Our customers are the integrators who set up potting lines for makers of power supplies and sensors. They want a floor-standing gantry machine that meters two-part resin, mixes it and pours it into housings on its table. Pouring by hand gives them bubbles and wrong ratios. Count on 120 machines a year. We're a sheet-metal and machine shop with a small fitting crew, and we have no moulding, casting or press tools.

The nozzle must cover 700 mm across, 750 mm front to back and 100 mm in height, at 500 mm/s level and 300 mm/s vertically, and repeat within 0.1 mm. Housings are up to 100 mm tall, and a full tray puts 500 N on the table. The vertical slide should carry 8 kg, because some integrators add a camera. Have at least 12 litres of each component on board. The resin arrives at 20 °C, full of air, with filler that settles. It must be at 50 °C within an hour, even and free of bubbles. It's then up to 1 Pa s. We need up to 20 ml/s in total, at ratios from 1:1 to 5:1. Customers stock throwaway motor-turned mixing tubes, 13 mm across and 214 mm long with a 25 mm flange, run at up to 3,000 rpm. Mixed resin sets in minutes, so whatever it touches must be rinsed or thrown away.

It gets 1,850 x 1,450 mm of floor, comes in through a door 1,500 wide and 2,100 high, and has its work surface 800 to 900 mm up. Keep it under 450 kg empty, and let two people roll it about filled. Supply is 230 V single phase, 16 A, 2,500 W, plus air at 6 bar. The stop button must cut power to everything that moves or heats, cooling fans aside, and the slide mustn't drop. Mains wiring may only be reached with a tool. The integrator puts his own guard round the machine.

The designer's answer:

## What the brief asks of the axes

I let an axis reach 500 mm/s within 50 mm, so it needs 0.5² / (2 × 0.05) = 2.5 m/s². Estimated masses are 39 kg for the bridge, 10 kg for the carriage and 6 kg for the slide, plus the 8 kg load. The resin sets the other cases: pressure in the hoses, vacuum in the tanks, and parts that set solid if they can't be rinsed.

## Where the motion and the resin go

| Choice | Taken | Rejected, and why |
|---|---|---|
| Front-to-back motion | bridge moves, work lies still | moving table: 810 mm plate + 750 mm travel = 1,560 mm, over the 1,450 allowed |
| Tanks | in the cabinet, beside the table | on the bridge: 2 × 16.5 l × 1.2 kg/l = 40 kg of resin on top of 63 kg moved, changing as it empties |
| Screw lead, X and Y | 16 mm: 1,875 rpm at 500 mm/s | 10 mm: 3,000 rpm, about the critical speed of a 16 mm screw 902 mm long |
| Metering | one gear pump per component | pressure and timed valves: flow follows viscosity, so 20% thicker resin is 17% less resin |

The cabinet is 1,570 x 1,200 mm, with a 1,040 mm table bay and a console bay for tanks, pumps and controls. The left upright runs outside the cabinet. The right one rises through a slot that flat bellows close.

## Bridge and head

Two size 20 rails lie 895 mm apart on bar seats, welded to 60 x 40 x 3 girders. One screw in the middle pushes the bridge. With the head 380 mm off centre, 24 kg × 2.5 m/s² gives 23 N m of yaw. The blocks are 82 mm apart on each rail and take about 140 N each; the rails are rated at 17.8 kN.

The beam is an extrusion with its rail seats milled in. Its two rail ribs, about 1,050 mm² each and 53 mm from the middle, give 5.9 × 10⁶ mm⁴. A 240 N head at midspan bends that by 0.012 mm. Twist and the 15 mm uprights add to this.

| Axis | Needs | Motor and screw give, rated / peak |
|---|---|---|
| Y | 63 kg × 2.5 = 158 N | 449 / 1,343 N |
| X | 24 kg × 2.5 = 60 N | 226 / 672 N |
| Z | 14 kg × (9.8 + 2.5) = 172 N | 362 / 1,074 N |

Friction comes on top and the margins cover it. The Z motor has a power-off brake. X and Z drive their screws 1:1 by belt, so their motors sit beside the screws. All three axes share bearing blocks and nut housings. A bridge that coasts to its end with the drive off carries ½ × 63 × 0.5² = 8 J; two 12 J buffers meet it at each end. A drive still pushing at its peak would add 1,343 N × 15 mm = 20 J, and 28 J is more than the pair takes, so the controller must cut it at the end switch.

## Keeping the resin right

Each tank is 266 mm inside and holds about 16.5 l up to its upper float. A 500 W mat warms that by 30 K in 16.5 × 1.2 × 1.8 kJ × 30 / 0.5 kW = 36 min, before losses. A geared motor stirs at 45 rpm. A vacuum pump degasses through the lid.

The hoses are 10 mm in bore and about 3.7 m long. At 5:1 the resin flows at 16.7 ml/s, and 128 × 1 × 3.7 × 16.7×10⁻⁶ / (π × 0.01⁴) = 2.5 bar. Both pumps stop at 12 bar, before a 20 bar relief valve could spoil the ratio. At 12 bar a 12 cc pump needs 2.3 N m; its drive gives 6.

## A valve that can be rinsed

Resin and hardener leave the steel body by separate 3.5 mm holes and meet only at the mouth of the mixing tube. The shaft seal lies flush in the roof above it, and solvent and air enter beside it. A 20 mm air cylinder draws each hardened needle off an acetal seat. At 12 bar the resin pushes on a 5 mm needle with 24 N, against 140 N from the cylinder. At home the nozzle stands over a throwaway cup.

## How the pieces are made

At 120 a year nothing earns a mould. The beam's extrusion die stays with the extruder, and the tank bottoms need a plain spinning former.

| Pieces | Material | Process, and what it asks |
|---|---|---|
| Frame, rail seats, screw bed | S235 | sawn, welded; seats and bed then milled in one setting and masked from paint |
| Skins, door, covers | DC01, 1.5 mm | laser and bend; relief cuts where flanges end |
| Table, work plate | 6061 | laser-cut, drilled, tapped; the rebate for the bellows is milled |
| Beam | 6063 | extruded, milled in one setting |
| Uprights, saddle, Z plates, blocks, mounts | 6061 | milled, anodised |
| Tanks, lids | 304 | cut, rolled, spun, welded; flange faced and grooved after welding |
| Console top, tank deck | 304, 1.5 mm | laser and bend |
| Valve body | 304 | milled, seats bored |
| Needles, mixer shaft | 420 | turned, hardened, ground |
| Needle seats | acetal | turned |

Bought: rails, ball screws, servos, pumps, gear motors, valves, controls, feet and castors.

## Cables and hoses

Motor and sensor leads to the bridge and head run through one chain below the bellows, and those to the head through a second behind the beam. Their loops have radii of 78 and 72 mm, at least ten times the thickest cable (7 mm). Resin, hardener, solvent and purge air share a free conduit from the tank deck to the head.

## Building and servicing it

1. Weld the frame and skins, mill the seats, paint.
2. Fit feet, the wiring guard's covers, pumps and the wired backplate.
3. Fit the Y rails, screw unit, cross member and bridge feet, the right one with its upright, then the table. Feed the leads of the Y motor and switches down through the wiring guard before the table goes on.
4. Add the beam and the left upright, then the Z unit and the valve.
5. Fit the deck and console, lower in the tanks, close the lids.
6. Pull hoses and cables, hang the door, bleed and test.

The Y screw and motor come out as one unit through a hatch in the rear wall. Their screws and the Y nut's grease nipple are reached from below, through four openings of 200 x 200 mm in the wiring guard, two on each side of the screw; without these the table would have to come off. The front two covers are undone through the door, the rear two through the rear service hatch. One nut frees the mixing tube, which then pulls forward out of its guide.

## Check against the brief

| Target | Verdict |
|---|---|
| 700 x 750 x 100 mm | met; the cup takes one rear corner of that area |
| 500 and 300 mm/s | met: 1,875 and 1,800 rpm at the screws |
| Repeat within 0.1 mm | to be tested; the short block spacing is the risk |
| Housings 100 mm tall | met: about 113 mm under the raised nozzle |
| 500 N on the table | met: all on the middle of one bearer, 500 × 1,120 / 4 / 3,390 mm³ = 41 MPa of S235's 235; spread out, it bends the table and its end bearers by up to about 0.5 mm |
| 8 kg on the slide | met: 172 N with it, of 362 N rated |
| 12 l each | met: about 16.5 l |
| 50 °C in an hour, even, no bubbles | to be tested in the tanks; missed in the hoses, which aren't heated: 0.79 cm² × 370 cm = 0.29 l in each cools when pouring stops. They need heating held at 50 °C. Its power, out of the 270 W left at rest, its control and a way for the solvent hose outside their conduit have to be worked out |
| 20 ml/s, 1:1 to 5:1 | pump speeds met (17 to 83 rpm); pressure to be tested, and how fast the filler wears the gears and shifts the ratio |
| Customers' tubes, 3,000 rpm | fit and speed met: a 25.5 mm pocket for the flange, a 3,000 rpm servo; its 0.32 N m is to be tested in 1 Pa s resin |
| Rinse or throw away | to be tested |
| Floor 1,850 x 1,450 | met: 1,637 x 1,279 over handle and fittings |
| Door 1,500 x 2,100 | met: about 1,870 high with the head at home |
| Work surface 800 to 900 | met: 858 mm |
| Under 450 kg, rolls when filled | estimated 436 kg before cables and hoses, to be weighed; that leaves 14 kg for them and for what is still missing; any three castors carry 600 kg, against about 495 kg with resin and solvent; two people's push is to be tried |
| 230 V, 16 A, 2,500 W | to be tested; nameplates add up to 3,030 W, but the axes rarely draw theirs together: they need 158 × 0.5 + 60 × 0.5 + 172 × 0.3 = 161 W of their 800 W. The PLC keeps the 370 W vacuum pump off while they move; that leaves 2,021 W moving and 2,230 W at rest, before losses and the hoses' heating |
| Air at 6 bar | met: 140 N at each needle against 24 N |
| Stop cuts power, slide holds | met while the Z belt is whole: the contactor drops drives, stirrers and heaters, and the brake sets; missed if the belt breaks: the brake holds through it, so the slide would fall. A power-off brake must act on the Z screw itself, hold 14 × 9.8 × 0.01 / 2π = 0.22 N m, with enough over to stop a slide that is already falling, and set at a stop or a belt break. Its seat, its lead and the sensing of a broken belt have to be worked out; it adds weight to the carriage |
| Wiring behind a tool | met at the door, which two screws lock. Missed at the drawer: it comes out by hand, and its roof is open below, so a hand can then reach under the roof's rear edge to 230 V leads about 350 mm behind the front. A fixed sheet must close the space under the drawer. Through the open left slot a hand could reach over the rail and down to the wiring. The bridge's cross member sweeps the space behind the slot, so a 1.5 mm sheet is welded in below that, between the girders and round the Y screw's bed. Its four covers are screwed on from below, so they come off only with a tool and from inside the cabinet. Above it run only the Y motor's sheathed leads and two 24 V switch leads |
| 120 a year, no moulds | met |

Trade-offs I accept:

- The nozzle stands only 14 mm below the valve plate, so it can't dip deep into a narrow housing. Whether the falling resin traps air there is to be tested; if it does, the plate and guide must end higher. It stops 13 mm above the work plate.
- One air valve opens both needles, so neither component can be given a lead. Without air nothing holds the needles shut. Each cylinder needs a closing spring that beats the resin's 24 N.
- The conduit's arch narrows and may rise to about 2.3 m when the head nears the console. Seen from above, its ends are then about 240 mm apart; whether the hoses bend too tightly has to be worked out, and if so the deck's gland must move.
- The left slot is a pinch point that the integrator's guard must cover.

The model below lacks four changes called for above: the hoses' heating, the brake on the Z screw, the needles' closing springs and the sheet under the drawer. It can't be released until all four are in.

design.py (build123d, millimetres) builds the pieces and their assembly, and ends with product, the parts list, where each made piece names the folder of its shop programs. Its other words: bodies: what moves as one, the first standing still; joins: how the copies of a body hold; joints: a tree, each at 0 in the pose drawn; stops: copies that meet at the end of a range; couples: gears, screws, belts and cables; cables: drawn only; order: each copy with the way it comes from, and how far; show: about six seconds of the product at work; slings: cloth or cord fast to two bodies; carries: the load of its use; yearly: how many are made in a year; spec: the ratings, loads, sizes and flows of such a product; drives: what moves each axis; tools: tool points with their payload; unit: two parts of one bought reducer or screw. Part 1 of 7:

FILE: design.py
"""Two-part glue dispensing gantry machine: cabinet, Y bridge, X carriage, Z slide, mixing valve, two stirred tanks."""

import functools
import math

from build123d import *


UP, DOWN, LEFT, RIGHT, FRONT, BACK = (0, 0, 1), (0, 0, -1), (-1, 0, 0), (1, 0, 0), (0, -1, 0), (0, 1, 0)
CUT = Mode.SUBTRACT

# Threads: ISO metric coarse, and ISO 228 pipe threads
PITCH = {3: 0.5, 4: 0.7, 5: 0.8, 6: 1, 8: 1.25, 10: 1.5, 16: 2}
CLEAR = {3: 3.4, 4: 4.5, 5: 5.5, 6: 6.6, 8: 9}
SPOT = {4: 8, 5: 10, 6: 11}  # counterbores for ISO 4762 heads
CLINCH = {4: (5.4, 7.9, 2), 5: (6.4, 8.7, 2), 6: (8.7, 11, 4)}  # hole, body, height
G18, G14, G12, G34 = 9.73, 13.16, 20.96, 26.44
PIPE_PITCH, PIPE_STUD = {G18: 0.907, G14: 1.337, G12: 1.814, G34: 1.814}, {G14: 9, G12: 12, G34: 14}
KEYS = {10: (3, 1.2, 1.4), 14: (5, 2, 2.3)}  # DIN 6885, by shaft: the key's width, how far it stands out, the hub's keyway
RIVET_NUT = (9, 11, 7.5, 14)  # M6: hole, countersunk head, where its thread begins and ends

# Cabinet
LENGTH, DEPTH, TABLE_Z = 1570, 1200, 850
BAY_X = 1040  # where the console bay begins
SKIN, BEND_R, PLATE = 1.5, 2, 2
FLOOR_Z, KNEE_Z, KNEE_IN, KNEE_R = 170, 340, 100, 50
FLOOR_TOP = FLOOR_Z + PLATE
DECK_Z, SLOPE_Y, SLOPE_Z, FASCIA_Z = 988.5, 200, 853.5, 770  # underside of the console top
SLOPE_ANGLE = math.degrees(math.atan2(DECK_Z - SLOPE_Z, SLOPE_Y))
DECK_LIP, DECK_SCREW_IN, DECK_SCREW_Y = 24, 13, (228, 258, 300, 580, 865, 1145)
DECK_SEAM, DECK_PLAY = 275, 2  # the console top comes off without the tanks, which stand in a deck of their own
SLOT_Y, SLOT_Z = (116, 1130), 797  # the bridge's left foot runs in this slot
DOOR_X, DOOR_TOP, DOOR_GAP = (207, 1038), 684, 2
DOOR_MID = sum(DOOR_X) / 2
PULL, PULL_HOLE = (105, 45), (96, 36)
DOOR_PULLS = [(DOOR_MID + s * 194, 585) for s in (-1, 1)]
DOOR_FLANGE, DOOR_PIN, DOOR_PIN_D, HOOK, HOOK_IN = 34, (22, 650), 8, (12, 38, 636, 4), 5  # the door hangs by two pins in hooks: their front, back, foot and thickness
DOOR_SILL, DOOR_SCREWS = 180, [(DOOR_MID + s * 300, 166) for s in (-1, 1)]  # two screws through the floor lock it
DRAWER_X, DRAWER_Z, DRAWER_PULL = (1110, 1510), (578, 727), (1310, 662)
DRAWER_MID, DRAWER_BOX, DRAWER_FLOOR = sum(DRAWER_X) / 2, (350, 262, 55), 583
RUNNER_T, RUNNER_L, RUNNER_Y, RUNNER_Z = 12.7, 250, 20, 614
RUNNER_HOLES = {"cabinet": (-90, 90), "drawer": (-70, 70)}
ROOF_X, ROOF_Y = (1106, 1514), (17, 272)  # a roof shuts the drawer off from the console's wiring
RECESS_Y, RECESS_Z, RECESS_DEEP = (722, 1002), (230, 518), 110
AIR_SET, AIR_SET_PITCH, AIR_OUTLET = (900, 385), 64, 90
FAN_AT, FAN_SQUARE, FAN_RINGS, FAN_SLOT, FAN_WEB = (178, 545), 105, (22, 33, 44, 55), 6.5, 11.5
INLET_AT, INLET_HOLE = (170, 388), (52, 34)  # IEC 60320 C20 inlet with fuse
SWITCH_AT, SWITCH_BOX = (78, 494), (94, 82, 25)
SWITCH_STUD_X = SWITCH_AT[0] - 33  # earths the box and keeps it from turning
HATCH, HATCH_LAP, HATCH_SCREWS = (580, 260), 22, (602, 282)  # service openings
REAR_HATCH, SIDE_HATCH = (600, 530), (620, 380)
MOTOR_HATCH, MOTOR_HATCH_AT, MOTOR_HATCH_SCREWS = (110, 100), (492, 762), (132, 122)  # the Y screw and its motor come out here
EXHAUST_AT = (980, 440)  # the vacuum pump blows out through the rear wall, to the shop's extraction
GROMMETS, GROMMET_D = [(350, 430), (800, 330)], 60

# Frame of welded tube
TUBE, FRAME_X, FRAME_Y = 40, 15, 112
LONG_Y = (FRAME_Y + TUBE / 2, DEPTH - FRAME_Y - TUBE / 2)
POST_X = (65, BAY_X + SKIN + TUBE / 2, LENGTH - FRAME_X - TUBE / 2)
CROSS_X = (600, POST_X[1])
FRAME_TOP, GIRDER_H, SEAT, SEAT_SHOULDER = 694, 60, (30, 16, 970), 3
BED, BED_Y, BED_SKIM = (80, 40, 6), (70, 1068), 1
BEARER, BEARER_Y, BEARER_X = (40, 30, 3), (40, DEPTH - 40), (290, 685)
TABLE_T, WORK_PLATE, WORK_AT = 12, (810, 810, 8), (490, 450)
TABLE_PLAY, TABLE_EDGE, REBATE, LEDGE = 3, 986, (8, 9), (6, 3)  # the bellows slide in the table's rebate and on the ledge
BELLOWS_H, BELLOWS_T, FRONT_FOLDS, REAR_FOLDS = 10, 0.4, 60, 55
CUP_AT, CUP_HOLDER = (200, 872), (100, 43, 112, 0.8)  # the nozzle is purged and parked over this cup: its holder's body, depth, rim and wall
BEARER_Z = TABLE_Z - TABLE_T - BEARER[1]
END_SCREW_X, LONG_SCREW_Y = (110, 380, 660, 930), (90, 430, 770, 1110)
WORK_SCREWS = [(WORK_AT[0] + i * 370, WORK_AT[1] + j * 360) for i in (-1, 1) for j in (-1, 1)]
TABLE_SCREWS = [(x, y) for x in END_SCREW_X for y in BEARER_Y] + [(x, y) for x in BEARER_X for y in LONG_SCREW_Y]
FOOT_PLATE, FOOT_X, CASTOR_X, CASTOR_HOLES = (235, 80, 10), 65, 200, (54, 46)
FOOT_Z = FLOOR_Z - TUBE - FOOT_PLATE[2]
FOOT_TOP, STUD_HOLE, WELD_NUT_H = FOOT_Z + 10, 18, 13  # a foot screws 38 in, and the castors touch after 25
SHELF_Z, SHELF_Y, SHELF_T, SHELF_HOLES, SHELF_HOLE_D = 632, (290, 960), 4, [(1128, 350), (1128, 905)], 50
PANEL_RAIL, PANEL_RAIL_END, PANEL_Y = (25, 80, 3), 955, 430
PANEL_X, PANEL_Z, PANEL_T = (215, 960), (182, 650), 4
PANEL_SCREW_X, PANEL_SCREW_IN = (235, 590, 935), 20
PANEL_SCREW_Z = (FLOOR_TOP + PANEL_SCREW_IN, FRAME_TOP - PANEL_RAIL[1] + PANEL_SCREW_IN)
Y_TROUGH = (55, 30, 200, 760, 600)  # width, height, from y, to y, floor
GUARD_LIP, GUARD_Y, GUARD_LEADS, GUARD_CABLES = 15, (3, DEPTH - 3), [(545, 200), (545, 985)], (570, 1164.5)  # the wiring guard, and its holes for the Y switches and motor
GUARD_HATCH, GUARD_HATCH_AT = (200, 200), [(x, y) for x in (300, 675) for y in (272, 929)]  # the Y nut and the Y screw's bolts are reached through these

# Profile rails: width, height, hole, counterbore, its depth, screw | block: height, gap, width, length, body, hole pitches, thread depth
RAILS = {20: (20, 17.5, 6, 9.5, 8.5, 5), 15: (15, 15, 4.5, 7.5, 5.3, 4)}
BLOCKS = {20: (30, 4.6, 44, 77.5, 50.5, 36, 32, 6), 15: (28, 4.3, 34, 61.4, 39.4, 26, 26, 5)}
RAIL_PITCH = 60
NIPPLES, NUT_NIPPLE = {20: (6, 23), 15: (4, 22.5)}, 22.5  # a block's grease nipple: thread and height; the angle of the Y nut's
BUFFER, Y_BUFFER_POST, X_BUFFER_POST = (20, 35), 90, 60  # the buffers touch 8 (Y) and 12 (X) beyond the travel, and give 15 before anything else meets

# Ball screw units: z runs along the screw from its fixed shoulder, y toward the carriage
Y_TRAVEL, X_TRAVEL, Z_TRAVEL = 750, 700, 100
SCREW_D, RISE = 16, 23  # the axis lies RISE over the base, and RISE under the carriage
Y_THREAD, X_THREAD, Z_THREAD = Y_TRAVEL + 152, X_TRAVEL + 152, 260
Y_LEAD, X_LEAD, Z_LEAD = 16, 16, 10
NUT_START, Z_NUT_START, NUT_FLANGE, NUT_BOLTS = 52, 36, 10, 38 / math.sqrt(2)  # DIN 69051 form B
HOUSING, HOUSING_HOLES = (50, 44, 44), [(x, z) for x in (-19, 19) for z in (20, 36)]
SUPPORT_W, SUPPORT_TOP, SUPPORT_BOLT = 60, 19, 22
THRUST_W = 16  # two 7001 bearings; they stand 0.1 out of their block, so that the cap clamps them
FIXED_Z, FIXED_BOLT_Z, FLOATING_L, FLOATING_BACK = (0.1 - THRUST_W, 6), -5, 18, 5
CAP, CAP_BOLTS, SPACER, LOCK_NUT_H = (38, 5, 22), 25, (16, 12.1, 7), 7.6
SENSOR_BOLT, SENSOR_L, SENSOR_NEAR = 12.5, 14, 8
Y_FAR, X_FAR, Z_FAR = Y_TRAVEL + 130, X_TRAVEL + 130, Z_TRAVEL + 98  # the far switches
JOURNAL, Y_SCREW_END, BELT_SCREW_END, SCREW_KEY = 33, 17, 38, 14
MOUNT_Z, MOUNT_BOLT_Z = (-36, -69, -83), (-44, -60)
BELT_C, PULLEY_Z, PULLEY_TEETH = 81, -51, 30
SERVO_BOLTS, SERVO_PILOT, BELT_PLAY = 49.5, 50, 3

# Bridge. Its frame: x as the cabinet's, y from the uprights' front, z from the beam's middle.
BRIDGE_Y, BEAM_Z, BEAM_H, BRIDGE_D = 940, 1124, 160, 160
SPAN = (-15, 990)
MID_X, BEAM_L = sum(SPAN) / 2, SPAN[1] - SPAN[0]
UPRIGHT_T, COVER_W, COVER_R, COVER_EDGE_R, COVER_TAB = 15, {-1: 48, 1: 45}, 4, 8.5, (13, 32)
Y_RAIL_X, Y_RAIL_L, Y_BLOCK_PITCH = (40, 935), 960, 82
Y_RAIL_MID = BRIDGE_Y + BRIDGE_D / 2 - Y_TRAVEL / 2
SEAT_Z = FRAME_TOP + GIRDER_H + SEAT[1]
SHOE, SHOE_Z = (155, 154, 20), SEAT_Z + BLOCKS[20][0]
SHOE_SCREWS, SHOE_DOWELS = (-60, -25, 25, 60), (-42, 42)
SHOE_TIES = [(x, y) for x in (105, 140) for y in (-12, 12)]
TIE, TIE_Y, PACKER_T = (830, 150, 15), 967, 6
FACE_Y, SLOT_AT, SLOT_W, SLOT_END = 5, 51, 16, 12
SADDLE, SADDLE_Y, LUG, LUG_Y = (150, 140, 12), 10, (140, 12), 1
X_RAIL_Y = SADDLE_Y + SADDLE[2] + BLOCKS[15][0]
X_SCREW_Y = SADDLE_Y + SADDLE[2] + RISE
CORE_BACK, CORE_H, CHANNEL, SCREW_PAD = 93, 70, 33, (31, 1)
CORE_PORTS = [(y, z) for y in (59, 84) for z in (-61, 61)]
X_RAIL_Z, X_RAIL_L, X_BLOCK_PITCH = 50, 900, 84
X_BUFFERS = [(17.5, z) for z in (-37, 37)]
COVER_SCREW_X, FIN_Y, BACK_SCREW_Y = (MID_X - 380, MID_X, MID_X + 380), 89, 147
UPRIGHT_CABLE, UPRIGHT_HOLE, UPRIGHT_BACK_SCREWS, UPRIGHT_TOP_SCREW = (126, -55), 38, (-250, 55), 130
BEACON_X, BEACON_Y = 24, 28
X_SENSOR_HOLE, Z_SENSOR_HOLE = (905, 26), (26, 189)
X_TROUGH, X_CHAIN_HOLE = (38, 30, 70, 600, 26), (690, 20)  # width, height, from x, to x, floor
CHAIN_DROP, CHAIN_SHELF, CHAIN_SCREWS, Y_CHAIN_D, X_CHAIN_D = 90, 28, (8, 24), 31, 28
BEAM_LUGS, GREASE_HOLE = [(800, -61), (770, -61), (800, 61)], 12  # earth lugs on the beam's back, and the way to the X nut's nipple
Y_CHAIN_TOP, X_CHAIN_TOP = 846 - BEAM_Z, 260

# Head. Its frame: x from the head's middle, y and z as the bridge's.
HEAD_X = 167
X_RAIL_MID = HEAD_X + X_TRAVEL / 2
Z_BASE, Z_BASE_Z = (152, 12), (-74, 241)
Z_BASE_Y = LUG_Y - Z_BASE[1]
LUG_SCREW_X, LUG_DOWEL_X = 64, 12
Z_RAIL_X, Z_RAIL_L, Z_RAIL_MID, Z_BLOCK_PITCH = 43, 240, 76, 70
Z_STOP_PAST, Z_BASE_LUGS = 9, [(64, 150), (64, 115)]  # the stop pins stand 6 beyond each end of travel; earth lugs
RISER_Z, RISER, RISER_RIB, RISER_SCREWS = 126, (34, 120, 6), (16, 18), (-50, 0, 50)
Z_SCREW_Y = Z_BASE_Y - RISE
MOTOR_PLATE, MOTOR_PLATE_Y, MOTOR_PLATE_SCREWS = (120, 10), (-52, 135), (-52, -32, 32, 52)
SOLENOID_Y, SOLENOID_PITCH = 112, 36
HOOD_Y, HOOD_Z, HUMP_Z, CHEEK_BACK, OPENING = (-55.5, BRIDGE_D), (-78, 280), 86, 3, 53.5
CHEEK_SCREWS, PLUG_AT, AIR_PORTS = (-30, 83, 196), (70, 233), [(62, 160), (62, 136)]
ENCODER_PLUG_AT, HOOD_HOLE_X, HOOD_HOLE_Z = (100, 233), 48, 186
WINDOW, WINDOW_AT, WINDOW_LAP = (116, 156), (80, 184), 14  # the head is plugged and its belt tensioned through the right cheek
VALVE_PLATE, VALVE_PLATE_Z, VALVE_PLATE_TIP = (115, 10), (-139, 316), (28, -82)
VALVE_PLATE_Y = Z_SCREW_Y - RISE - VALVE_PLATE[1]
SPARE_HOLES = [(s * Z_RAIL_X, -61 + 31 * k) for s in (-1, 1) for k in range(4)] + [(-10, -79), (10, -79)]
GUIDE_H, GUIDE_SLOT, PLUNGER_AT = (-6, 12), 13.6, (-3, 7)
GUIDE_Z, GUIDE_SCREW, BRACKET_SCREW, BRACKET_D = -121, 11, (42, 288), 78
CONDUIT_D, GLAND_HOLE, CONDUIT_AT = 48, 50.5, (1098, 897)

# Mixing valve. Its frame: on the mixer's axis
VALVE_Z, VALVE, VALVE_H = 79, (84, 50), (-31, 19)
VALVE_BOLT, INLET_X, OUTLET_X, SEAT_X, SEAT_L, FLUSH_Z = (24, -22), 28, 7.5, 14, 3, -9
POCKET_D, POCKET_PITCH, POCKET_Z = 27, 1.5, -17
MIXER_SEAL, DRAIN, TONGUE = (9, 3.6), (20.5, -10), (2.6, 8)  # the seal lies flush in the chamber's roof, with a drain behind it
TUBE_Z, TUBE_FLANGE = POCKET_Z - 1.25, (25, 2)  # the gasket is 1.5 thick
GLAND, SPIGOT, ROD_SEAL, BUSH, PILOT = (34, 14), 3, (12, 4), (7, 5), (14, 2)
CYLINDER_BOLT, NEEDLE_LIFT, NEEDLE_END, NEEDLE_STUD, TOMMY_X = 12, 3, 50, 8, 47.5
BANJO = (18, 52)  # a hose fitting: how far its branch stands off the valve, and its length
CYLINDER_PORTS, FITTING = (7, 23), (13, 21, 12.8)  # a push-in fitting: its branch's height and reach, its body
MIXER_MOUNT, MIXER_BOLT, MIXER_SHAFT = (42, 58), 16.25, (-30, 50)
MIXER_BEARING_Z = VALVE_H[1] - 2  # the upper bearing lies half in the body and half in the mount, which it centres

# Tanks. The tank's frame stands on the shelf, the lid's lies on top of the lid.
TANK_AT, TANK_D, TANK_T, LID_D, LID_T, LID_Z = [(1305, 440), (1305, 810)], 270, 2, 310, 10, 1072
RING_T, RING_BORE, RING_BOLTS = 8, 200, 166
FLANGE_T, CLEVIS_H, COLLAR = 9.5, 35, (296, 4)
SHELL_TOP = LID_Z - LID_T - FLANGE_T - SHELF_Z
CONE, RIM_GAP, OUTLET_HOLE = (25, 42, 72), 0.7, 30  # flat's radius, its height, the rim's height
CONE_RIM = TANK_D / 2 - TANK_T - RIM_GAP
CONE_ANGLE = math.degrees(math.atan2(CONE[2] - CONE[1], CONE_RIM - CONE[0]))
SWING_R, SWING_Z, SWING_ANGLES, SWING_L = 148, -LID_T - FLANGE_T - CLEVIS_H, range(15, 360, 60), 65
FLANGE_GROOVE = (135, 139.7, 2.7)  # for an O-ring of 270 x 3.55
POST_SQUARE, POST_H, POST_THREAD, HUB_BOLT_R, HUB_BORE = 73.5, 80, 14, 27, 40
GEARHEAD_OFFSET = 18  # a 90 mm gearhead's shaft lies this far off the middle of its bolts
PORTS = {"refill": (97, -20, G12), "vent": (-80, -68, G14), "gauge": (30, -100, G14), "level": (-15, 112, 10), "sight": (-98, 40, G34), "relief": (-68, 88, G12)}
STIRRER_Z, PIN_Z, PADDLE = (-355, 46), 36, (90, 115, 4)
SLEEVE_BORE, SLEEVE_SCREW_Z, KEYWAY = 15.03, 62, (5, 9.8)
DECK_GROMMETS = [(1122, 478), (1135, 680), (1480, 600), (1480, 650), (1230, 1110)]
POT_AT, POT_D, POT_BOLT_R, POT_INLET, POT_OUTLET = (1370, 1085), 160, 92, (30, -30, 112), (-52, 28, 90)

# Pumps and air
PUMP_X, PUMP_BRACKET, PUMP_AXIS, PUMP_BOLTS, PUMP_FOOT = 1280, (110, 90, 88, 5), 52, 47.14, 60
PUMP_SENSOR, SENSOR_H, THROUGH_PORTS = (0, -7, -68), 62, (37.5, 12.5)
TRAY_X, TRAY_Y = (1120, 1480), (345, 895)
VACUUM_INTAKE, VACUUM_EXHAUST, TRAP_H = (50, 0, 188), (115, 0, 188), 110
VACUUM_AT, VACUUM_FEET, MANIFOLD_AT, MANIFOLD_PITCH = (600, 850), (200, 130), (880, 800), 130

# Console: x, and distance up the slope
SCREEN_AT, SCREEN, SCREEN_HOLE, SCREEN_GLASS = (1306, 111), (204, 145), (192, 138), (165, 104)
THERMOSTATS, THERMOSTAT_HOLE = [(1102, 86), (1174, 86)], (45, 92)  # IEC 61554, 48 x 96
ROCKERS, ROCKER_HOLE = [(x, 21) for x, _ in THERMOSTATS], (28, 12)
STOP_AT, SELECTOR_AT, BUTTON_HOLE = (1508, 170), (1455, 170), 22.5  # IEC 60947-5-1, 22 mm
BLACK_BUTTONS, GREEN_BUTTONS = [(1455, 118), (1521, 118)], [(1488, 118), (1472, 86)]

# Backplate: x, z and the size (wide, high, deep) of each unit
UPPER_ROW, LOWER_ROW = 525, 305
SERVO_DRIVES, SERVO_DRIVE = [(275 + 58 * k, UPPER_ROW) for k in range(4)], (45, 150, 130)
STEPPER_DRIVES, STEPPER_DRIVE = [(510, UPPER_ROW), (556, UPPER_ROW)], (34, 118, 76)
SUPPLY_48, SUPPLY_24, SUPPLY = (640, UPPER_ROW), (705, UPPER_ROW), (50, 130, 115)
CONTROLLER_AT, CONTROLLER = (835, UPPER_ROW), (170, 120, 45)
HEAT_RELAYS, HEAT_RELAY = [(727, LOWER_ROW), (776, LOWER_ROW)], (45, 58, 28)
DUCT_AT, DUCT = (588, 398), (680, 60, 60)
DIN_AT, DIN_L = (475, LOWER_ROW), 450
DIN_UNITS = {"breaker": (278, 36, 82, 72), "contactor": (324, 45, 77, 86), "safety": (362, 22.5, 99, 112), "starter": (398, 45, 77, 70), "plc": (478, 110, 90, 75), "terminals": (590, 108, 48, 44), "fuses": (668, 42, 62, 52)}
BOARD_AT, BOARD, BOARD_HOLES, STANDOFF = (872, LOWER_ROW), (130, 80, 1.6), (120, 70), 10
BOARD_R, BOARD_TERMINALS_Y = 2, 32
BOARD_INPUTS = {name: 3.5 * k - 35 for k, name in enumerate(("Y_HOME", "Y_END", "X_HOME", "X_END", "Z_HOME", "Z_END", "SPARE_A", "SPARE_B"))}
BOARD_OUTPUTS = {name: 7 * k + 5.75 for k, name in enumerate(("BRAKE", "VALVE", "REFILL_A", "REFILL_B", "SOLVENT", "AIR", "BEACON"))}
EARTH_AT, TAB = (235, 275), 7  # a unit's screws stand this far beyond its case


def at(point, way=UP, across=None):
    """A place at point whose z looks along way."""
    return Plane(point, x_dir=across or (BACK if abs(Vector(way).X) > 0.9 else RIGHT), z_dir=way).location


def grid(width, height, middle=(0, 0)):
    return [(middle[0] + i * width / 2, middle[1] + j * height / 2) for i in (-1, 1) for j in (-1, 1)]


def polar(radius, angles):
    return [(radius * math.cos(math.radians(a)), radius * math.sin(math.radians(a))) for a in angles]


def span(middle, size):
    return middle - size / 2, middle + size / 2


def rail_holes(length, middle=0):
    count = int((length - 12) // RAIL_PITCH) + 1
    return [middle + (k - (count - 1) / 2) * RAIL_PITCH for k in range(count)]


def support_holes(thread, far):
    """Where a screw unit's base is tapped, as (across, along): M5 for the bearing blocks, M3 for the switches."""
    blocks = [(s * SUPPORT_BOLT, z) for z in (FIXED_BOLT_Z, thread - FLOATING_BACK + FLOATING_L / 2) for s in (-1, 1)]
    return blocks, [(s * SENSOR_BOLT, z + SENSOR_L / 2) for z in (SENSOR_NEAR, far) for s in (-1, 1)]


def hatch_screws(middle=(0, 0)):
    return [(middle[0] + i * HATCH_SCREWS[0] / 2, middle[1] + j * HATCH_SCREWS[1] / 2) for i in (-1, 0, 1) for j in (-1, 1)]


def tabs(middles, size):
    return [(x, z + s * (size[1] / 2 + TAB)) for x, z in middles for s in (-1, 1)]


# Frames of the sub-assemblies
Y_SHOULDER, X_SHOULDER, Z_SHOULDER = 1000, 955, 204
BRIDGE = Pos(0, BRIDGE_Y, BEAM_Z)
HEAD = BRIDGE * Pos(HEAD_X, 0, 0)
MIXER = HEAD * Pos(0, VALVE_PLATE_Y - VALVE[1] / 2, VALVE_Z)
Y_UNIT = at((MID_X, Y_SHOULDER, FRAME_TOP + BED[1] - BED_SKIM + RISE), FRONT)
X_UNIT = BRIDGE * at((X_SHOULDER, X_SCREW_Y, 0), LEFT, DOWN)
Z_UNIT = HEAD * at((0, Z_SCREW_Y, Z_SHOULDER), DOWN)
Y_NUT, X_NUT, Z_NUT = Y_UNIT * Pos(0, 0, NUT_START), X_UNIT * Pos(0, 0, NUT_START + X_TRAVEL), Z_UNIT * Pos(0, 0, Z_NUT_START)
X_MOTOR = X_UNIT * at((0, -BELT_C, X_SHOULDER - SPAN[1]), DOWN)
Z_MOTOR = Z_UNIT * at((0, -BELT_C, Z_SHOULDER - Z_BASE_Z[1]), DOWN)
Y_MOTOR = Y_UNIT * Pos(0, 0, MOUNT_Z[2])
UNITS, NUTS, THREADS = (Y_UNIT, X_UNIT, Z_UNIT), (Y_NUT, X_NUT, Z_NUT), (Y_THREAD, X_THREAD, Z_THREAD)
SCREW_PULLEYS = [unit * at((0, 0, PULLEY_Z), DOWN) for unit in (X_UNIT, Z_UNIT)]
MOTOR_PULLEYS = [unit * at((0, -BELT_C, PULLEY_Z), DOWN) for unit in (X_UNIT, Z_UNIT)]
Y_COUPLING = Y_UNIT * at((0, 0, -35), DOWN, FRONT)
SCREWS = (Y_UNIT * Rot(0, 0, -90), X_UNIT, Z_UNIT)
Y_BLOCKS = [Pos(x, BRIDGE_Y + BRIDGE_D / 2 + s * Y_BLOCK_PITCH / 2, SEAT_Z) * Rot(0, 0, 90 * s) for x in Y_RAIL_X for s in (1, -1)]
X_BLOCKS = [HEAD * at((s * X_BLOCK_PITCH / 2, X_RAIL_Y, z), FRONT, (s, 0, 0)) for s in (1, -1) for z in span(0, 2 * X_RAIL_Z)]
Y_NUT_PORT = Rot(0, 0, NUT_NIPPLE) * at((23.5, 0, NUT_FLANGE / 2), RIGHT)
GREASE_X = X_SHOULDER - NUT_START - X_TRAVEL - NUT_FLANGE / 2
Y_FRONT, Y_REAR = ([at((x, BRIDGE_Y + BRIDGE_D / 2 + s * SHOE[1] / 2, SHOE_Z + SHOE[2] / 2), (0, s, 0)) for x in Y_RAIL_X] for s in (-1, 1))
X_LEFT, X_RIGHT = ([BRIDGE * at((x, y, z), way) for y, z in X_BUFFERS] for x, way in zip(SPAN, (RIGHT, LEFT)))
BUFFERS = [*[place * Pos(0, 0, Y_BUFFER_POST) for place in Y_FRONT], *Y_REAR, *[place * Pos(0, 0, X_BUFFER_POST) for place in X_LEFT], *X_RIGHT]
MIXER_MOTOR = MIXER * at((0, 0, VALVE_H[1] + MIXER_MOUNT[1]), DOWN, LEFT)
MIXER_COUPLING = MIXER * at((0, 0, MIXER_SHAFT[1] - 10), UP, BACK)
AIR_UNIT = at((RECESS_DEEP, *AIR_SET), LEFT, FRONT)
AIR_INLET = AIR_UNIT * at((-22, 0, 35), LEFT, UP)
SHOES = [Pos(SPAN[0], BRIDGE_Y + BRIDGE_D / 2, SHOE_Z), Pos(SPAN[1], BRIDGE_Y + BRIDGE_D / 2, SHOE_Z) * Rot(0, 0, 180)]
SIDES = [MIXER * Rot(0, 0, 180), MIXER]  # resin on the left, hardener on the right
TANKS = [Pos(x, y, SHELF_Z) for x, y in TANK_AT]
LIDS = [Pos(x, y, LID_Z) for x, y in TANK_AT]
POSTS = grid(POST_SQUARE, POST_SQUARE, (-GEARHEAD_OFFSET, 0))
PUMPS = [Pos(PUMP_X, y, FLOOR_TOP + SKIN) for _, y in TANK_AT]
PUMP_MOTORS = [p * at((-PUMP_BRACKET[0] / 2, 0, PUMP_AXIS), RIGHT, DOWN) for p in PUMPS]
PUMP_HEADS = [p * at((PUMP_BRACKET[0] / 2, 0, PUMP_AXIS), LEFT, DOWN) for p in PUMPS]
PUMP_COUPLINGS = [p * at((17.5, 0, PUMP_AXIS), LEFT, DOWN) for p in PUMPS]
SWINGS = [lid * Rot(0, 0, a) * Pos(SWING_R, 0, SWING_Z) for lid in LIDS for a in SWING_ANGLES]
RUNNERS = [Pos(DRAWER_MID + s * (DRAWER_BOX[0] / 2 + RUNNER_T), RUNNER_Y + RUNNER_L / 2, RUNNER_Z) for s in (-1, 1)]
RUNNER_PLACES = [RUNNERS[0], RUNNERS[1] * Rot(0, 180, 0)]
HATCHES = [at((REAR_HATCH[0], DEPTH, REAR_HATCH[1]), BACK), at((LENGTH, *SIDE_HATCH), RIGHT)]
DECK = Pos(0, 0, DECK_Z + SKIN)
SOLVENT_VALVE = DECK * Pos(*POT_AT) * Pos(POT_OUTLET)
EXHAUST = at((EXHAUST_AT[0], DEPTH, EXHAUST_AT[1]), BACK)
CONDUIT_ENDS = [DECK * Pos(*CONDUIT_AT), HEAD * Pos(0, VALVE_PLATE_Y - BRACKET_D / 2, VALVE_PLATE_Z[1])]
CHAIN_ENDS = [BRIDGE * Pos(SPAN[1] + UPRIGHT_T, BRIDGE_D / 2, Y_CHAIN_TOP) * Rot(0, 0, -90), HEAD * Pos(0, HOOD_Y[1], X_CHAIN_TOP)]
RISERS = [HEAD * at((x, Z_BASE_Y - BLOCKS[15][0], RISER_Z), FRONT) for x in span(0, 2 * Z_RAIL_X)]
CYLINDERS = [side * at((VALVE[0] / 2 + GLAND[1], 0, 0), RIGHT) for side in SIDES]
TEES, ELBOWS = ([MIXER * at((s * (VALVE[0] / 2 + GLAND[1] + z), 0, GLAND[0] / 2), UP, FRONT) for s, z in zip((-1, 1), ports)] for ports in (CYLINDER_PORTS, CYLINDER_PORTS[::-1]))
INLETS = [MIXER * at((x, -VALVE[1] / 2, 0), FRONT) for x in span(0, 2 * INLET_X)]
PLUNGERS = [MIXER * at((s * GUIDE_SLOT / 2, PLUNGER_AT[0], GUIDE_Z - VALVE_Z + PLUNGER_AT[1]), (s, 0, 0)) for s in (-1, 1)]
CHEEK_COVER = HEAD * at((Z_BASE[0] / 2 + SKIN, *WINDOW_AT), RIGHT)
WINDOW_SCREWS = grid(*[s + WINDOW_LAP for s in WINDOW])
GUARD_COVERS = [at((x, y, FRAME_TOP), DOWN) for x, y in GUARD_HATCH_AT]
GUARD_SCREWS = grid(*[s + WINDOW_LAP for s in GUARD_HATCH])
MOTOR_COVER = at((MOTOR_HATCH_AT[0], DEPTH, MOTOR_HATCH_AT[1]), BACK)
# Earth studs: z out of the sheet, y along the wire
WALL_EARTH, DOOR_EARTH = at((SKIN, 250, 340), RIGHT), at((260, SKIN, 450), BACK)
CONSOLE_EARTH, DECK_EARTH = (at((1200, y, DECK_Z), DOWN, FRONT) for y in (240, 320))
BACK_EARTH, HOOD_EARTH = BRIDGE * at((BEAM_LUGS[2][0], BRIDGE_D - SKIN, BEAM_LUGS[2][1]), FRONT, UP), HEAD * at((60, HOOD_Y[1] - SKIN, Z_BASE_LUGS[1][1]), FRONT, UP)
BEAM_EARTHS = [BRIDGE * at((x, CORE_BACK, z), BACK, across) for (x, z), across in zip(BEAM_LUGS, (UP, DOWN, DOWN))]
HEAD_EARTHS = [HEAD * at((x, LUG_Y, z), BACK, across) for (x, z), across in zip(Z_BASE_LUGS, (LEFT, DOWN))]
BOX_EARTH = at((SWITCH_STUD_X, SKIN - SWITCH_BOX[2], SWITCH_AT[1]), BACK)
BOX_LUG = BOX_EARTH * Pos(0, 0, SWITCH_BOX[2] + 2.2)
TANK_EARTHS = [tank * Pos(-CONE[0], 0, CONE[1]) * Rot(0, 180 + CONE_ANGLE, 0) * Pos(45, 0, TANK_T) for tank in TANKS]
CHEEK = HEAD * Pos(-Z_BASE[0] / 2 - SKIN, 0, 0)
CONSOLE = Pos(0, 0, SLOPE_Z) * Rot(SLOPE_ANGLE, 0, 0) * Pos(0, 0, SKIN)
PANEL = at((0, PANEL_Y, 0), FRONT)  # x to the right, y up, z toward the door
CORNERS = [at((x, y, FOOT_Z + FOOT_PLATE[2] / 2), way, across) for x, y, way, across in (
    (FRAME_X, FRAME_Y, UP, RIGHT), (LENGTH - FRAME_X, FRAME_Y, DOWN, LEFT), (FRAME_X, DEPTH - FRAME_Y, DOWN, RIGHT), (LENGTH - FRAME_X, DEPTH - FRAME_Y, UP, LEFT))]
FEET = [(x, y) for y in LONG_Y for x in (FOOT_X, LENGTH - FOOT_X)]
CASTORS = [(x, y) for y in (FRAME_Y + FOOT_PLATE[1] / 2, DEPTH - FRAME_Y - FOOT_PLATE[1] / 2) for x in (CASTOR_X, LENGTH - CASTOR_X)]
DECK_SCREWS = [(x, y) for x in (BAY_X + DECK_SCREW_IN, LENGTH - DECK_SCREW_IN) for y in DECK_SCREW_Y]
POT_SCREWS = [(POT_AT[0] + x, POT_AT[1] + y) for x, y in polar(POT_BOLT_R, (45, 135, 225, 315))]
PUMP_SCREWS = [p for _, y in TANK_AT for p in grid(PUMP_FOOT, PUMP_FOOT, (PUMP_X, y))]
AIR_SCREWS = grid(*VACUUM_FEET, VACUUM_AT) + [(x, MANIFOLD_AT[1]) for x in span(MANIFOLD_AT[0], MANIFOLD_PITCH)]
UNIT_SCREWS = tabs(SERVO_DRIVES, SERVO_DRIVE) + tabs(STEPPER_DRIVES, STEPPER_DRIVE) + tabs([SUPPLY_48, SUPPLY_24], SUPPLY) + tabs([CONTROLLER_AT], CONTROLLER) + tabs(HEAT_RELAYS, HEAT_RELAY)
DIN_SCREWS = [(x, DIN_AT[1]) for x in span(DIN_AT[0], DIN_L - 40)]
DUCT_SCREWS = [(x, DUCT_AT[1]) for x in span(DUCT_AT[0], DUCT[0] - 40)]


# Features, used inside a BuildPart
def block(xs, ys, zs, mode=Mode.ADD):
    with Locations(tuple(sum(s) / 2 for s in (xs, ys, zs))):
        Box(*(abs(b - a) for a, b in (xs, ys, zs)), mode=mode)


def rods(d, points, way, length, mode=Mode.ADD):
    with Locations(*[at(p, way) for p in points]):
        Cylinder(d / 2, length, align=(Align.CENTER, Align.CENTER, Align.MIN), mode=mode)


def drill(d, points, way, depth):
    rods(d, points, way, depth, CUT)


def tap(d, points, way, depth, pitch=None):
    """Blind tapped holes: the thread, and the core hole three pitches deeper."""
    pitch = pitch or PITCH[d]
    drill(d, points, way, depth)
    drill(round(d - pitch, 1), points, way, depth + 3 * pitch)


def counterbore(m, points, way, depth, through):
    drill(CLEAR[m], points, way, through)
    drill(SPOT[m], points, way, depth)


def cone(d, mouth, points, way):
    """A 90 degree countersink or lead-in at the mouth of holes of diameter d."""
    with Locations(*[at(p, way) for p in points]):
        Cone(mouth / 2, d / 2, (mouth - d) / 2, align=(Align.CENTER, Align.CENTER, Align.MIN), mode=CUT)


def rivet_holes(points, way, wall):
    drill(RIVET_NUT[0], points, way, wall)
    cone(*RIVET_NUT[:2], points, way)


def seat(d, point, way, depth):
    drill(d, [point], way, depth)
    cone(d, d + 1, [point], way)


def hexagon(flats, point, way, length, mode=Mode.ADD):
    with BuildSketch(Plane(at(point, way))) as section:
        RegularPolygon(flats / 2, 6, major_radius=False)
    extrude(section.sketch, amount=length, dir=way, mode=mode)


def prism(sketch, axis, ends, mode=Mode.ADD):
    """A sketch in (y, z), (x, z) or (x, y), extruded along x, y or z between the two ends."""
    plane, way = {"x": (Plane.YZ, RIGHT), "y": (Plane.XZ, BACK), "z": (Plane.XY, UP)}[axis]
    extrude(Pos(Vector(way) * min(ends)) * (plane * sketch), amount=abs(ends[1] - ends[0]), dir=way, mode=mode)


def lathe(*profile, place=Location(), mode=Mode.ADD):
    """A closed profile of (diameter, z), turned about z."""
    with BuildSketch(Plane.XZ) as section:
        Polygon(*[(d / 2, z) for d, z in profile], align=None)
    add(place * revolve(section.sketch, Axis.Z, mode=Mode.PRIVATE), mode=mode)


# Sketches
def outline(*points):
    """A polygon; a third number rounds that corner."""
    with BuildSketch() as shape:
        Polygon(*[p[:2] for p in points], align=None)
        for p in points:
            if len(p) > 2:
                fillet(shape.vertices().sort_by_distance((*p[:2], 0))[0], p[2])
    return shape.sketch


def windows(size, middles=((0, 0),), radius=0):
    with BuildSketch() as shape:
        with Locations(*middles):
            RectangleRounded(*size, radius) if radius else Rectangle(*size)
    return shape.sketch


def slots(length, width, middles, angle=0):
    with BuildSketch() as shape:
        with Locations(*middles):
            SlotOverall(length, width, rotation=angle)
    return shape.sketch


def folded(points, t=SKIN, radius=BEND_R):
    """Section of a folded sheet that lies to the left of the points; a third number is that bend's inside radius."""
    line = [Vector(*p[:2]) for p in points]
    ways = [(b - a).normalized() for a, b in zip(line, line[1:])]
    lefts = [Vector(-w.Y, w.X) for w in ways]
    mitres = [lefts[0], *((a + b) / (1 + a.dot(b)) for a, b in zip(lefts, lefts[1:])), lefts[-1]]
    near, far = [(p.X, p.Y) for p in line], [((p + m * t).X, (p + m * t).Y) for p, m in zip(line, mitres)]
    for k in range(1, len(line) - 1):
        r = points[k][2] if len(points[k]) > 2 else radius
        outer = ways[k - 1].cross(ways[k]).Z > 0
        near[k], far[k] = (*near[k], r + t * outer), (*far[k], r + t * (not outer))
    return outline(*near, *far[::-1])


def pan(width, height, lips, t=SKIN, radii=(BEND_R,) * 4):
    """A folded tray about the origin, its back on z = 0. lips, radii: the flanges' heights and bends at -y, +x, +y and -x."""
    turns = [radius + t for radius in radii]
    half = [height / 2, width / 2] * 2
    flat = [h - turn * bool(lip) for h, turn, lip in zip(half, turns, lips)]
    reach = [h - (t + 0.2) * bool(lip) for h, lip in zip(half, lips)]
    with BuildPart() as tray:
        block((-flat[3], flat[1]), (-flat[0], flat[2]), (0, t))
        for k, lip in enumerate(lips):
            if lip:
                before, after = k - 1, (k + 1) % 4
                wall = [(-reach[before], lip), (-reach[before], max(turns)), (-flat[before], turns[k]), (flat[after], turns[k]), (reach[after], max(turns)), (reach[after], lip)]
                with BuildPart(mode=Mode.PRIVATE) as flange:
                    prism(folded([(-half[k], lip), (-half[k], 0), (-flat[k] + 1, 0)], t, radii[k]), "x", (-flat[before], flat[after]))
                    prism(outline(*dict.fromkeys(wall)), "y", (-half[k], t - half[k]))
                add(Rot(0, 0, 90 * k) * flange.part)
    return tray.part


def tube(width, height, wall, length):
    """Rectangular tube along x about the origin: width along y, height along z."""
    with BuildPart() as bar:
        prism(windows((width, height), radius=wall + 1), "x", span(0, length))
        prism(windows((width - 2 * wall, height - 2 * wall), radius=1), "x", span(0, length), CUT)
    return bar.part


# ---- Frame ----
def mitred(length):
    with BuildPart() as bar:
        add(tube(TUBE, TUBE, 2, length))
        for s in (-1, 1):
            prism(outline((s * length / 2, -TUBE / 2), (s * length / 2, TUBE / 2), (s * (length / 2 - TUBE), TUBE / 2)), "z", span(0, TUBE), CUT)
    return bar.part


def make_base_rail():
    with BuildPart() as bar:
        add(mitred(LENGTH - 2 * FRAME_X))
        drill(STUD_HOLE, [(x, 0, -TUBE / 2) for x in span(0, LENGTH - 2 * FOOT_X)], UP, 2)  # the feet's studs rise through these
    return bar.part


def make_base_end():
    return mitred(DEPTH - 2 * FRAME_Y)


def vented(width, height, wall, length):
    with BuildPart() as bar:
        add(tube(width, height, wall, length))
        drill(5, [(0, -width / 2, 0)], BACK, wall)
    return bar.part


def make_cross_tube():
    return vented(TUBE, TUBE, 2, LONG_Y[1] - LONG_Y[0] - TUBE)


def make_post():
    return vented(TUBE, TUBE, 2, FRAME_TOP - TUBE - FLOOR_Z)


def make_top_rail():
    return vented(TUBE, TUBE, 2, LENGTH - 2 * SKIN)


def make_girder():
    return vented(TUBE, GIRDER_H, 3, DEPTH - 2 * SKIN)


def make_stub():
    return vented(TUBE, TUBE, 2, BEARER_Z - FRAME_TOP - GIRDER_H)


def make_end_bearer():
    with BuildPart() as bar:
        add(tube(*BEARER, BAY_X - SKIN))
        rivet_holes([(x - (BAY_X + SKIN) / 2, 0, BEARER[1] / 2) for x in END_SCREW_X], DOWN, BEARER[2])
    return bar.part


def make_table_bearer():
    with BuildPart() as bar:
        add(tube(*BEARER, BEARER_Y[1] - BEARER_Y[0] - BEARER[0] - 2))
        rivet_holes([(y - DEPTH / 2, 0, BEARER[1] / 2) for y in LONG_SCREW_Y], DOWN, BEARER[2])
    return bar.part


def make_rail_seat():
    """Both seats and the screw bed are milled in one setting once the frame is welded, and left bare. The rail lies against the shoulder."""
    width, height, length = SEAT
    with BuildPart() as bar:
        block(span(0, length), span(0, width), (-height, 0))
        block(span(0, length), (RAILS[20][0] / 2, width / 2), (0, SEAT_SHOULDER))
        drill(5, [(x, 0, 0) for x in rail_holes(Y_RAIL_L)], DOWN, height)
    return bar.part


def make_screw_bed():
    blocks, switches = support_holes(Y_THREAD, Y_FAR)
    shoulder = Y_SHOULDER - sum(BED_Y) / 2
    with BuildPart() as bar:
        add(tube(*BED, BED_Y[1] - BED_Y[0]))
        block(span(0, BED_Y[1] - BED_Y[0]), span(0, BED[0]), (BED[1] / 2 - BED_SKIM, BED[1] / 2), CUT)
        drill(5, [(shoulder - z, u, BED[1] / 2) for u, z in blocks + [(s * SUPPORT_BOLT, z) for z in MOUNT_BOLT_Z for s in (-1, 1)]], DOWN, BED[2])
        drill(3, [(shoulder - z, u, BED[1] / 2) for u, z in switches], DOWN, BED[2])
    return bar.part


def make_wiring_guard():
    """Keeps a hand that reaches in through the left slot off the wiring below."""
    left, right = Y_RAIL_X[0] + TUBE / 2, Y_RAIL_X[1] - TUBE / 2
    with BuildPart() as sheet:
        prism(folded([(left, GUARD_LIP), (left, 0), (right, 0), (right, GUARD_LIP)]), "y", GUARD_Y)
        prism(windows((BED[0] + 2, BED_Y[1] - BED_Y[0] + 2), [(MID_X, sum(BED_Y) / 2)]), "z", (0, SKIN), CUT)
        drill(24, [(x, y, 0) for x, y in GUARD_LEADS], UP, SKIN)
        drill(36, [(*GUARD_CABLES, 0)], UP, SKIN)
        prism(windows(GUARD_HATCH, GUARD_HATCH_AT, 10), "z", (0, SKIN), CUT)
        drill(CLINCH[4][0], [(x + u, y + v, 0) for x, y in GUARD_HATCH_AT for u, v in GUARD_SCREWS], UP, SKIN)
    return sheet.part


def make_guard_cover():
    with BuildPart() as sheet:
        prism(windows([s + 2 * WINDOW_LAP for s in GUARD_HATCH], radius=8), "z", (0, SKIN))
        drill(CLEAR[4], [(x, y, 0) for x, y in GUARD_SCREWS], UP, SKIN)
    return sheet.part


def make_panel_rail():
    with BuildPart() as bar:
        add(tube(*PANEL_RAIL, PANEL_RAIL_END - SKIN))
        rivet_holes([(x - (PANEL_RAIL_END + SKIN) / 2, -PANEL_RAIL[0] / 2, PANEL_SCREW_IN - PANEL_RAIL[1] / 2) for x in PANEL_SCREW_X], BACK, PANEL_RAIL[2])
    return bar.part


def make_foot_plate():
    length, width, t = FOOT_PLATE
    with BuildPart() as plate:
        prism(windows((length, width), [(length / 2, width / 2)], 5), "z", span(0, t))
        drill(STUD_HOLE, [(FOOT_X - FRAME_X, TUBE / 2, t / 2)], DOWN, t)
        drill(6, [(x, y, t / 2) for x, y in grid(*CASTOR_HOLES, (CASTOR_X - FRAME_X, width / 2))], DOWN, t)
    return plate.part


def make_floor():
    with BuildPart() as sheet:
        block((SKIN, LENGTH - SKIN), span(DEPTH / 2, DEPTH - 2 * (KNEE_IN + 1.4)), (0, PLATE))
        prism(windows((TUBE + 1, TUBE + 1), [(x, y) for x in POST_X for y in LONG_Y], 2), "z", (0, PLATE), CUT)
        drill(CLINCH[6][0], [(x, y, 0) for x, y in PUMP_SCREWS + AIR_SCREWS], UP, PLATE)
        prism(slots(10, CLEAR[6], DOOR_SCREWS, 90), "z", (0, PLATE), CUT)
    return sheet.part


def make_partition():
    with BuildPart() as sheet:
        block((0, SKIN), (FRAME_Y, DEPTH - FRAME_Y), (FLOOR_TOP, FRAME_TOP - TUBE))
        drill(GROMMET_D, [(0, y, z) for y, z in GROMMETS], RIGHT, SKIN)
    return sheet.part


def make_tank_shelf():
    left, right, top = POST_X[1] + TUBE / 2, POST_X[2] - TUBE / 2, FRAME_TOP + 25 - SHELF_Z
    with BuildPart() as sheet:
        prism(folded([(left, top), (left, -SHELF_T), (right, -SHELF_T), (right, top)], SHELF_T, 5), "y", SHELF_Y)
        drill(RING_BORE - 10, [(x, y, 0) for x, y in TANK_AT], DOWN, SHELF_T)
        drill(CLEAR[8], [(x, y, 0) for p in TANK_AT for x, y in grid(RING_BOLTS, RING_BOLTS, p)], DOWN, SHELF_T)
        drill(SHELF_HOLE_D, [(x, y, 0) for x, y in SHELF_HOLES], DOWN, SHELF_T)
    return sheet.part


def make_runner_bracket():
    top = FRAME_TOP - TUBE - SKIN - RUNNER_Z
    with BuildPart() as sheet:
        prism(folded([(0, -25), (0, top - PLATE), (28, top - PLATE)], PLATE), "y", span(0, RUNNER_L))
        drill(CLINCH[4][0], [(0, y, 0) for y in RUNNER_HOLES["cabinet"]], LEFT, PLATE)
    return sheet.part


def make_drawer_roof():
    (front, back), high, low = ROOF_Y, DRAWER_Z[1] + 6, FRAME_TOP - TUBE - SKIN
    with BuildPart() as sheet:
        prism(folded([(SKIN, high), (front, high), (front, low), (back, low), (back, DRAWER_Z[0] - DOOR_GAP)]), "x", ROOF_X)
    return sheet.part


def make_bellows_ledge():
    with BuildPart() as bar:
        block(span(0, DEPTH - 10), (0, LEDGE[0]), (-LEDGE[1], 0))
    return bar.part


def make_y_trough():
    width, height, start, end, _ = Y_TROUGH
    with BuildPart() as sheet:
        prism(folded([(-width, height), (-width, 0), (0, 0), (0, height)]), "y", (0, end - start))
    return sheet.part


# ---- Skins ----
def side_outline(*top):
    knee = KNEE_R + SKIN
    return outline((0, KNEE_Z, knee), (KNEE_IN, FLOOR_Z), (DEPTH - KNEE_IN, FLOOR_Z), (DEPTH, KNEE_Z, knee), *top)


def front_section(top):
    return folded([(0, top), (0, KNEE_Z, KNEE_R), (KNEE_IN, FLOOR_Z)])


def top_flange(ends, z, width, inward):
    """Turns the upper edge of a wall at x = 0 inward, between two relief slots."""
    turn = BEND_R + SKIN
    block(span(0, 4 * SKIN), (ends[0] - 2, ends[1] + 2), (z - turn - 1.5, z + 1), CUT)
    section = [(width, z), (0, z), (0, z - 10)] if inward > 0 else [(0, z - 10), (0, z), (-width, z)]
    prism(folded(section), "y", ends)


def make_left_wall():
    with BuildPart() as sheet:
        prism(side_outline((DEPTH, TABLE_Z), (SLOT_Y[1], TABLE_Z), (SLOT_Y[1], SLOT_Z), (SLOT_Y[0], SLOT_Z), (SLOT_Y[0], TABLE_Z), (0, TABLE_Z)), "x", (0, SKIN))
        top_flange((SLOT_Y[0] + 2, SLOT_Y[1] - 2), SLOT_Z, 14, 1)
        block((0, SKIN), RECESS_Y, RECESS_Z, CUT)
        prism(windows(INLET_HOLE, [INLET_AT]), "x", (0, SKIN), CUT)
        drill(CLEAR[4], [(0, y, z) for y, z in grid(FAN_SQUARE, FAN_SQUARE, FAN_AT)], RIGHT, SKIN)
        with BuildSketch(Plane.YZ):
            with Locations(FAN_AT):
                for r in FAN_RINGS:
                    web = math.degrees(math.asin((FAN_WEB + FAN_SLOT) / 2 / r))
                    for start in (0, 180):
                        SlotArc(Edge.make_circle(r, start_angle=start + web, end_angle=start + 180 - web), FAN_SLOT)
        extrude(amount=SKIN, mode=CUT)
    return sheet.part


def make_right_wall():
    with BuildPart() as sheet:
        prism(side_outline((DEPTH, DECK_Z, 3), (SLOPE_Y, DECK_Z, 5), (0, SLOPE_Z, 3)), "x", (-SKIN, 0))
        top_flange((SLOPE_Y + 15, DEPTH - 15), DECK_Z, DECK_LIP, -1)
        drill(CLINCH[4][0], [(-DECK_SCREW_IN, y, DECK_Z) for y in DECK_SCREW_Y], DOWN, SKIN)
        prism(windows(HATCH, [SIDE_HATCH], 10), "x", (-SKIN, 0), CUT)
        drill(CLINCH[4][0], [(0, y, z) for y, z in hatch_screws(SIDE_HATCH)], LEFT, SKIN)
    return sheet.part


def make_console_wall():
    rise = SKIN * math.tan(math.radians(SLOPE_ANGLE))
    with BuildPart() as sheet:
        prism(outline((SKIN, FRAME_TOP), (DEPTH - SKIN, FRAME_TOP), (DEPTH - SKIN, DECK_Z, 3), (SLOPE_Y, DECK_Z, 5), (SKIN, SLOPE_Z + rise, 2)), "x", (0, SKIN))
        top_flange((SLOPE_Y + 15, DEPTH - 15), DECK_Z, DECK_LIP, 1)
        drill(CLINCH[4][0], [(DECK_SCREW_IN, y, DECK_Z) for y in DECK_SCREW_Y], DOWN, SKIN)
    return sheet.part


def make_front_band():
    low = DOOR_TOP + DOOR_GAP
    with BuildPart() as sheet:
        prism(folded([(0, TABLE_Z), (0, low), (HOOK[1] + 2, low)]), "x", (SKIN, BAY_X))
    return sheet.part


def make_door_hook():
    """The door's pin slides down the slot, so that its weight draws it shut."""
    front, back, foot, t = HOOK
    top = DOOR_TOP + DOOR_GAP
    with BuildPart() as plate:
        prism(outline((front, top), (front, foot, 4), (back, foot, 4), (back, top)), "z", span(0, t))
        prism(slots(41 + DOOR_PIN_D, DOOR_PIN_D + 1, [Vector(DOOR_PIN) + Vector(polar(20, [135])[0])], 135), "z", span(0, t), CUT)
    return plate.part


def make_corner_panel():
    with BuildPart() as sheet:
        prism(front_section(DOOR_TOP + DOOR_GAP - 0.5), "x", (SKIN, DOOR_X[0] - DOOR_GAP))
        drill(BUTTON_HOLE, [(SWITCH_AT[0], 0, SWITCH_AT[1])], BACK, SKIN)
        block(span(SWITCH_AT[0], 3.4), (0, SKIN), (SWITCH_AT[1], SWITCH_AT[1] + 13), CUT)  # for the isolator's key, IEC 60947-5-1
        drill(5, [(SWITCH_STUD_X, 0, SWITCH_AT[1])], BACK, SKIN)
    return sheet.part


def make_console_front():
    size = [b - a + 2 * DOOR_GAP for a, b in (DRAWER_X, DRAWER_Z)]
    with BuildPart() as sheet:
        prism(front_section(TABLE_Z), "x", (BAY_X, LENGTH - SKIN))
        prism(windows(size, [(DRAWER_MID, sum(DRAWER_Z) / 2)], 1), "y", (0, SKIN), CUT)
    return sheet.part


def make_rear_wall():
    with BuildPart() as sheet:
        prism(folded([(-KNEE_IN, FLOOR_Z), (0, KNEE_Z, KNEE_R), (0, DECK_Z - 3)]), "x", (SKIN, LENGTH - SKIN))
        block((0, BAY_X), (-SKIN, 0), (TABLE_Z, DECK_Z), CUT)
        prism(windows(HATCH, [REAR_HATCH], 10), "y", (-SKIN, 0), CUT)
        prism(windows(MOTOR_HATCH, [MOTOR_HATCH_AT], 10), "y", (-SKIN, 0), CUT)
        drill(CLINCH[4][0], [(x, 0, z) for x, z in hatch_screws(REAR_HATCH) + grid(*MOTOR_HATCH_SCREWS, MOTOR_HATCH_AT)], FRONT, SKIN)
        drill(20.5, [(EXHAUST_AT[0], 0, EXHAUST_AT[1])], FRONT, SKIN)
    return sheet.part


def make_motor_cover():
    with BuildPart() as sheet:
        prism(windows([s + 2 * HATCH_LAP for s in MOTOR_HATCH], radius=8), "z", (0, SKIN))
        drill(CLEAR[4], [(x, y, 0) for x, y in grid(*MOTOR_HATCH_SCREWS)], UP, SKIN)
    return sheet.part

def make_service_cover():
    with BuildPart() as sheet:
        prism(windows([s + 2 * HATCH_LAP for s in HATCH], radius=8), "z", (0, SKIN))
        prism(slots(90, 6, [(i * 120, j * 16) for i in range(-1, 2) for j in range(-3, 4)]), "z", (0, SKIN), CUT)
        drill(CLEAR[4], [(x, y, 0) for x, y in hatch_screws()], UP, SKIN)
    return sheet.part


def make_recess_liner():
    width, height = (b - a + 2 * SKIN for a, b in (RECESS_Y, RECESS_Z))
    x, y = sum(RECESS_Y) / 2 - AIR_SET[0], AIR_SET[1] - sum(RECESS_Z) / 2
    with BuildPart() as sheet:
        add(pan(width, height, [RECESS_DEEP] * 4))
        drill(CLINCH[5][0], [(u, y + 25, 0) for u in span(x, AIR_SET_PITCH)], UP, SKIN)
        drill(24, [(x + AIR_OUTLET, y, 0)], UP, SKIN)
    return sheet.part
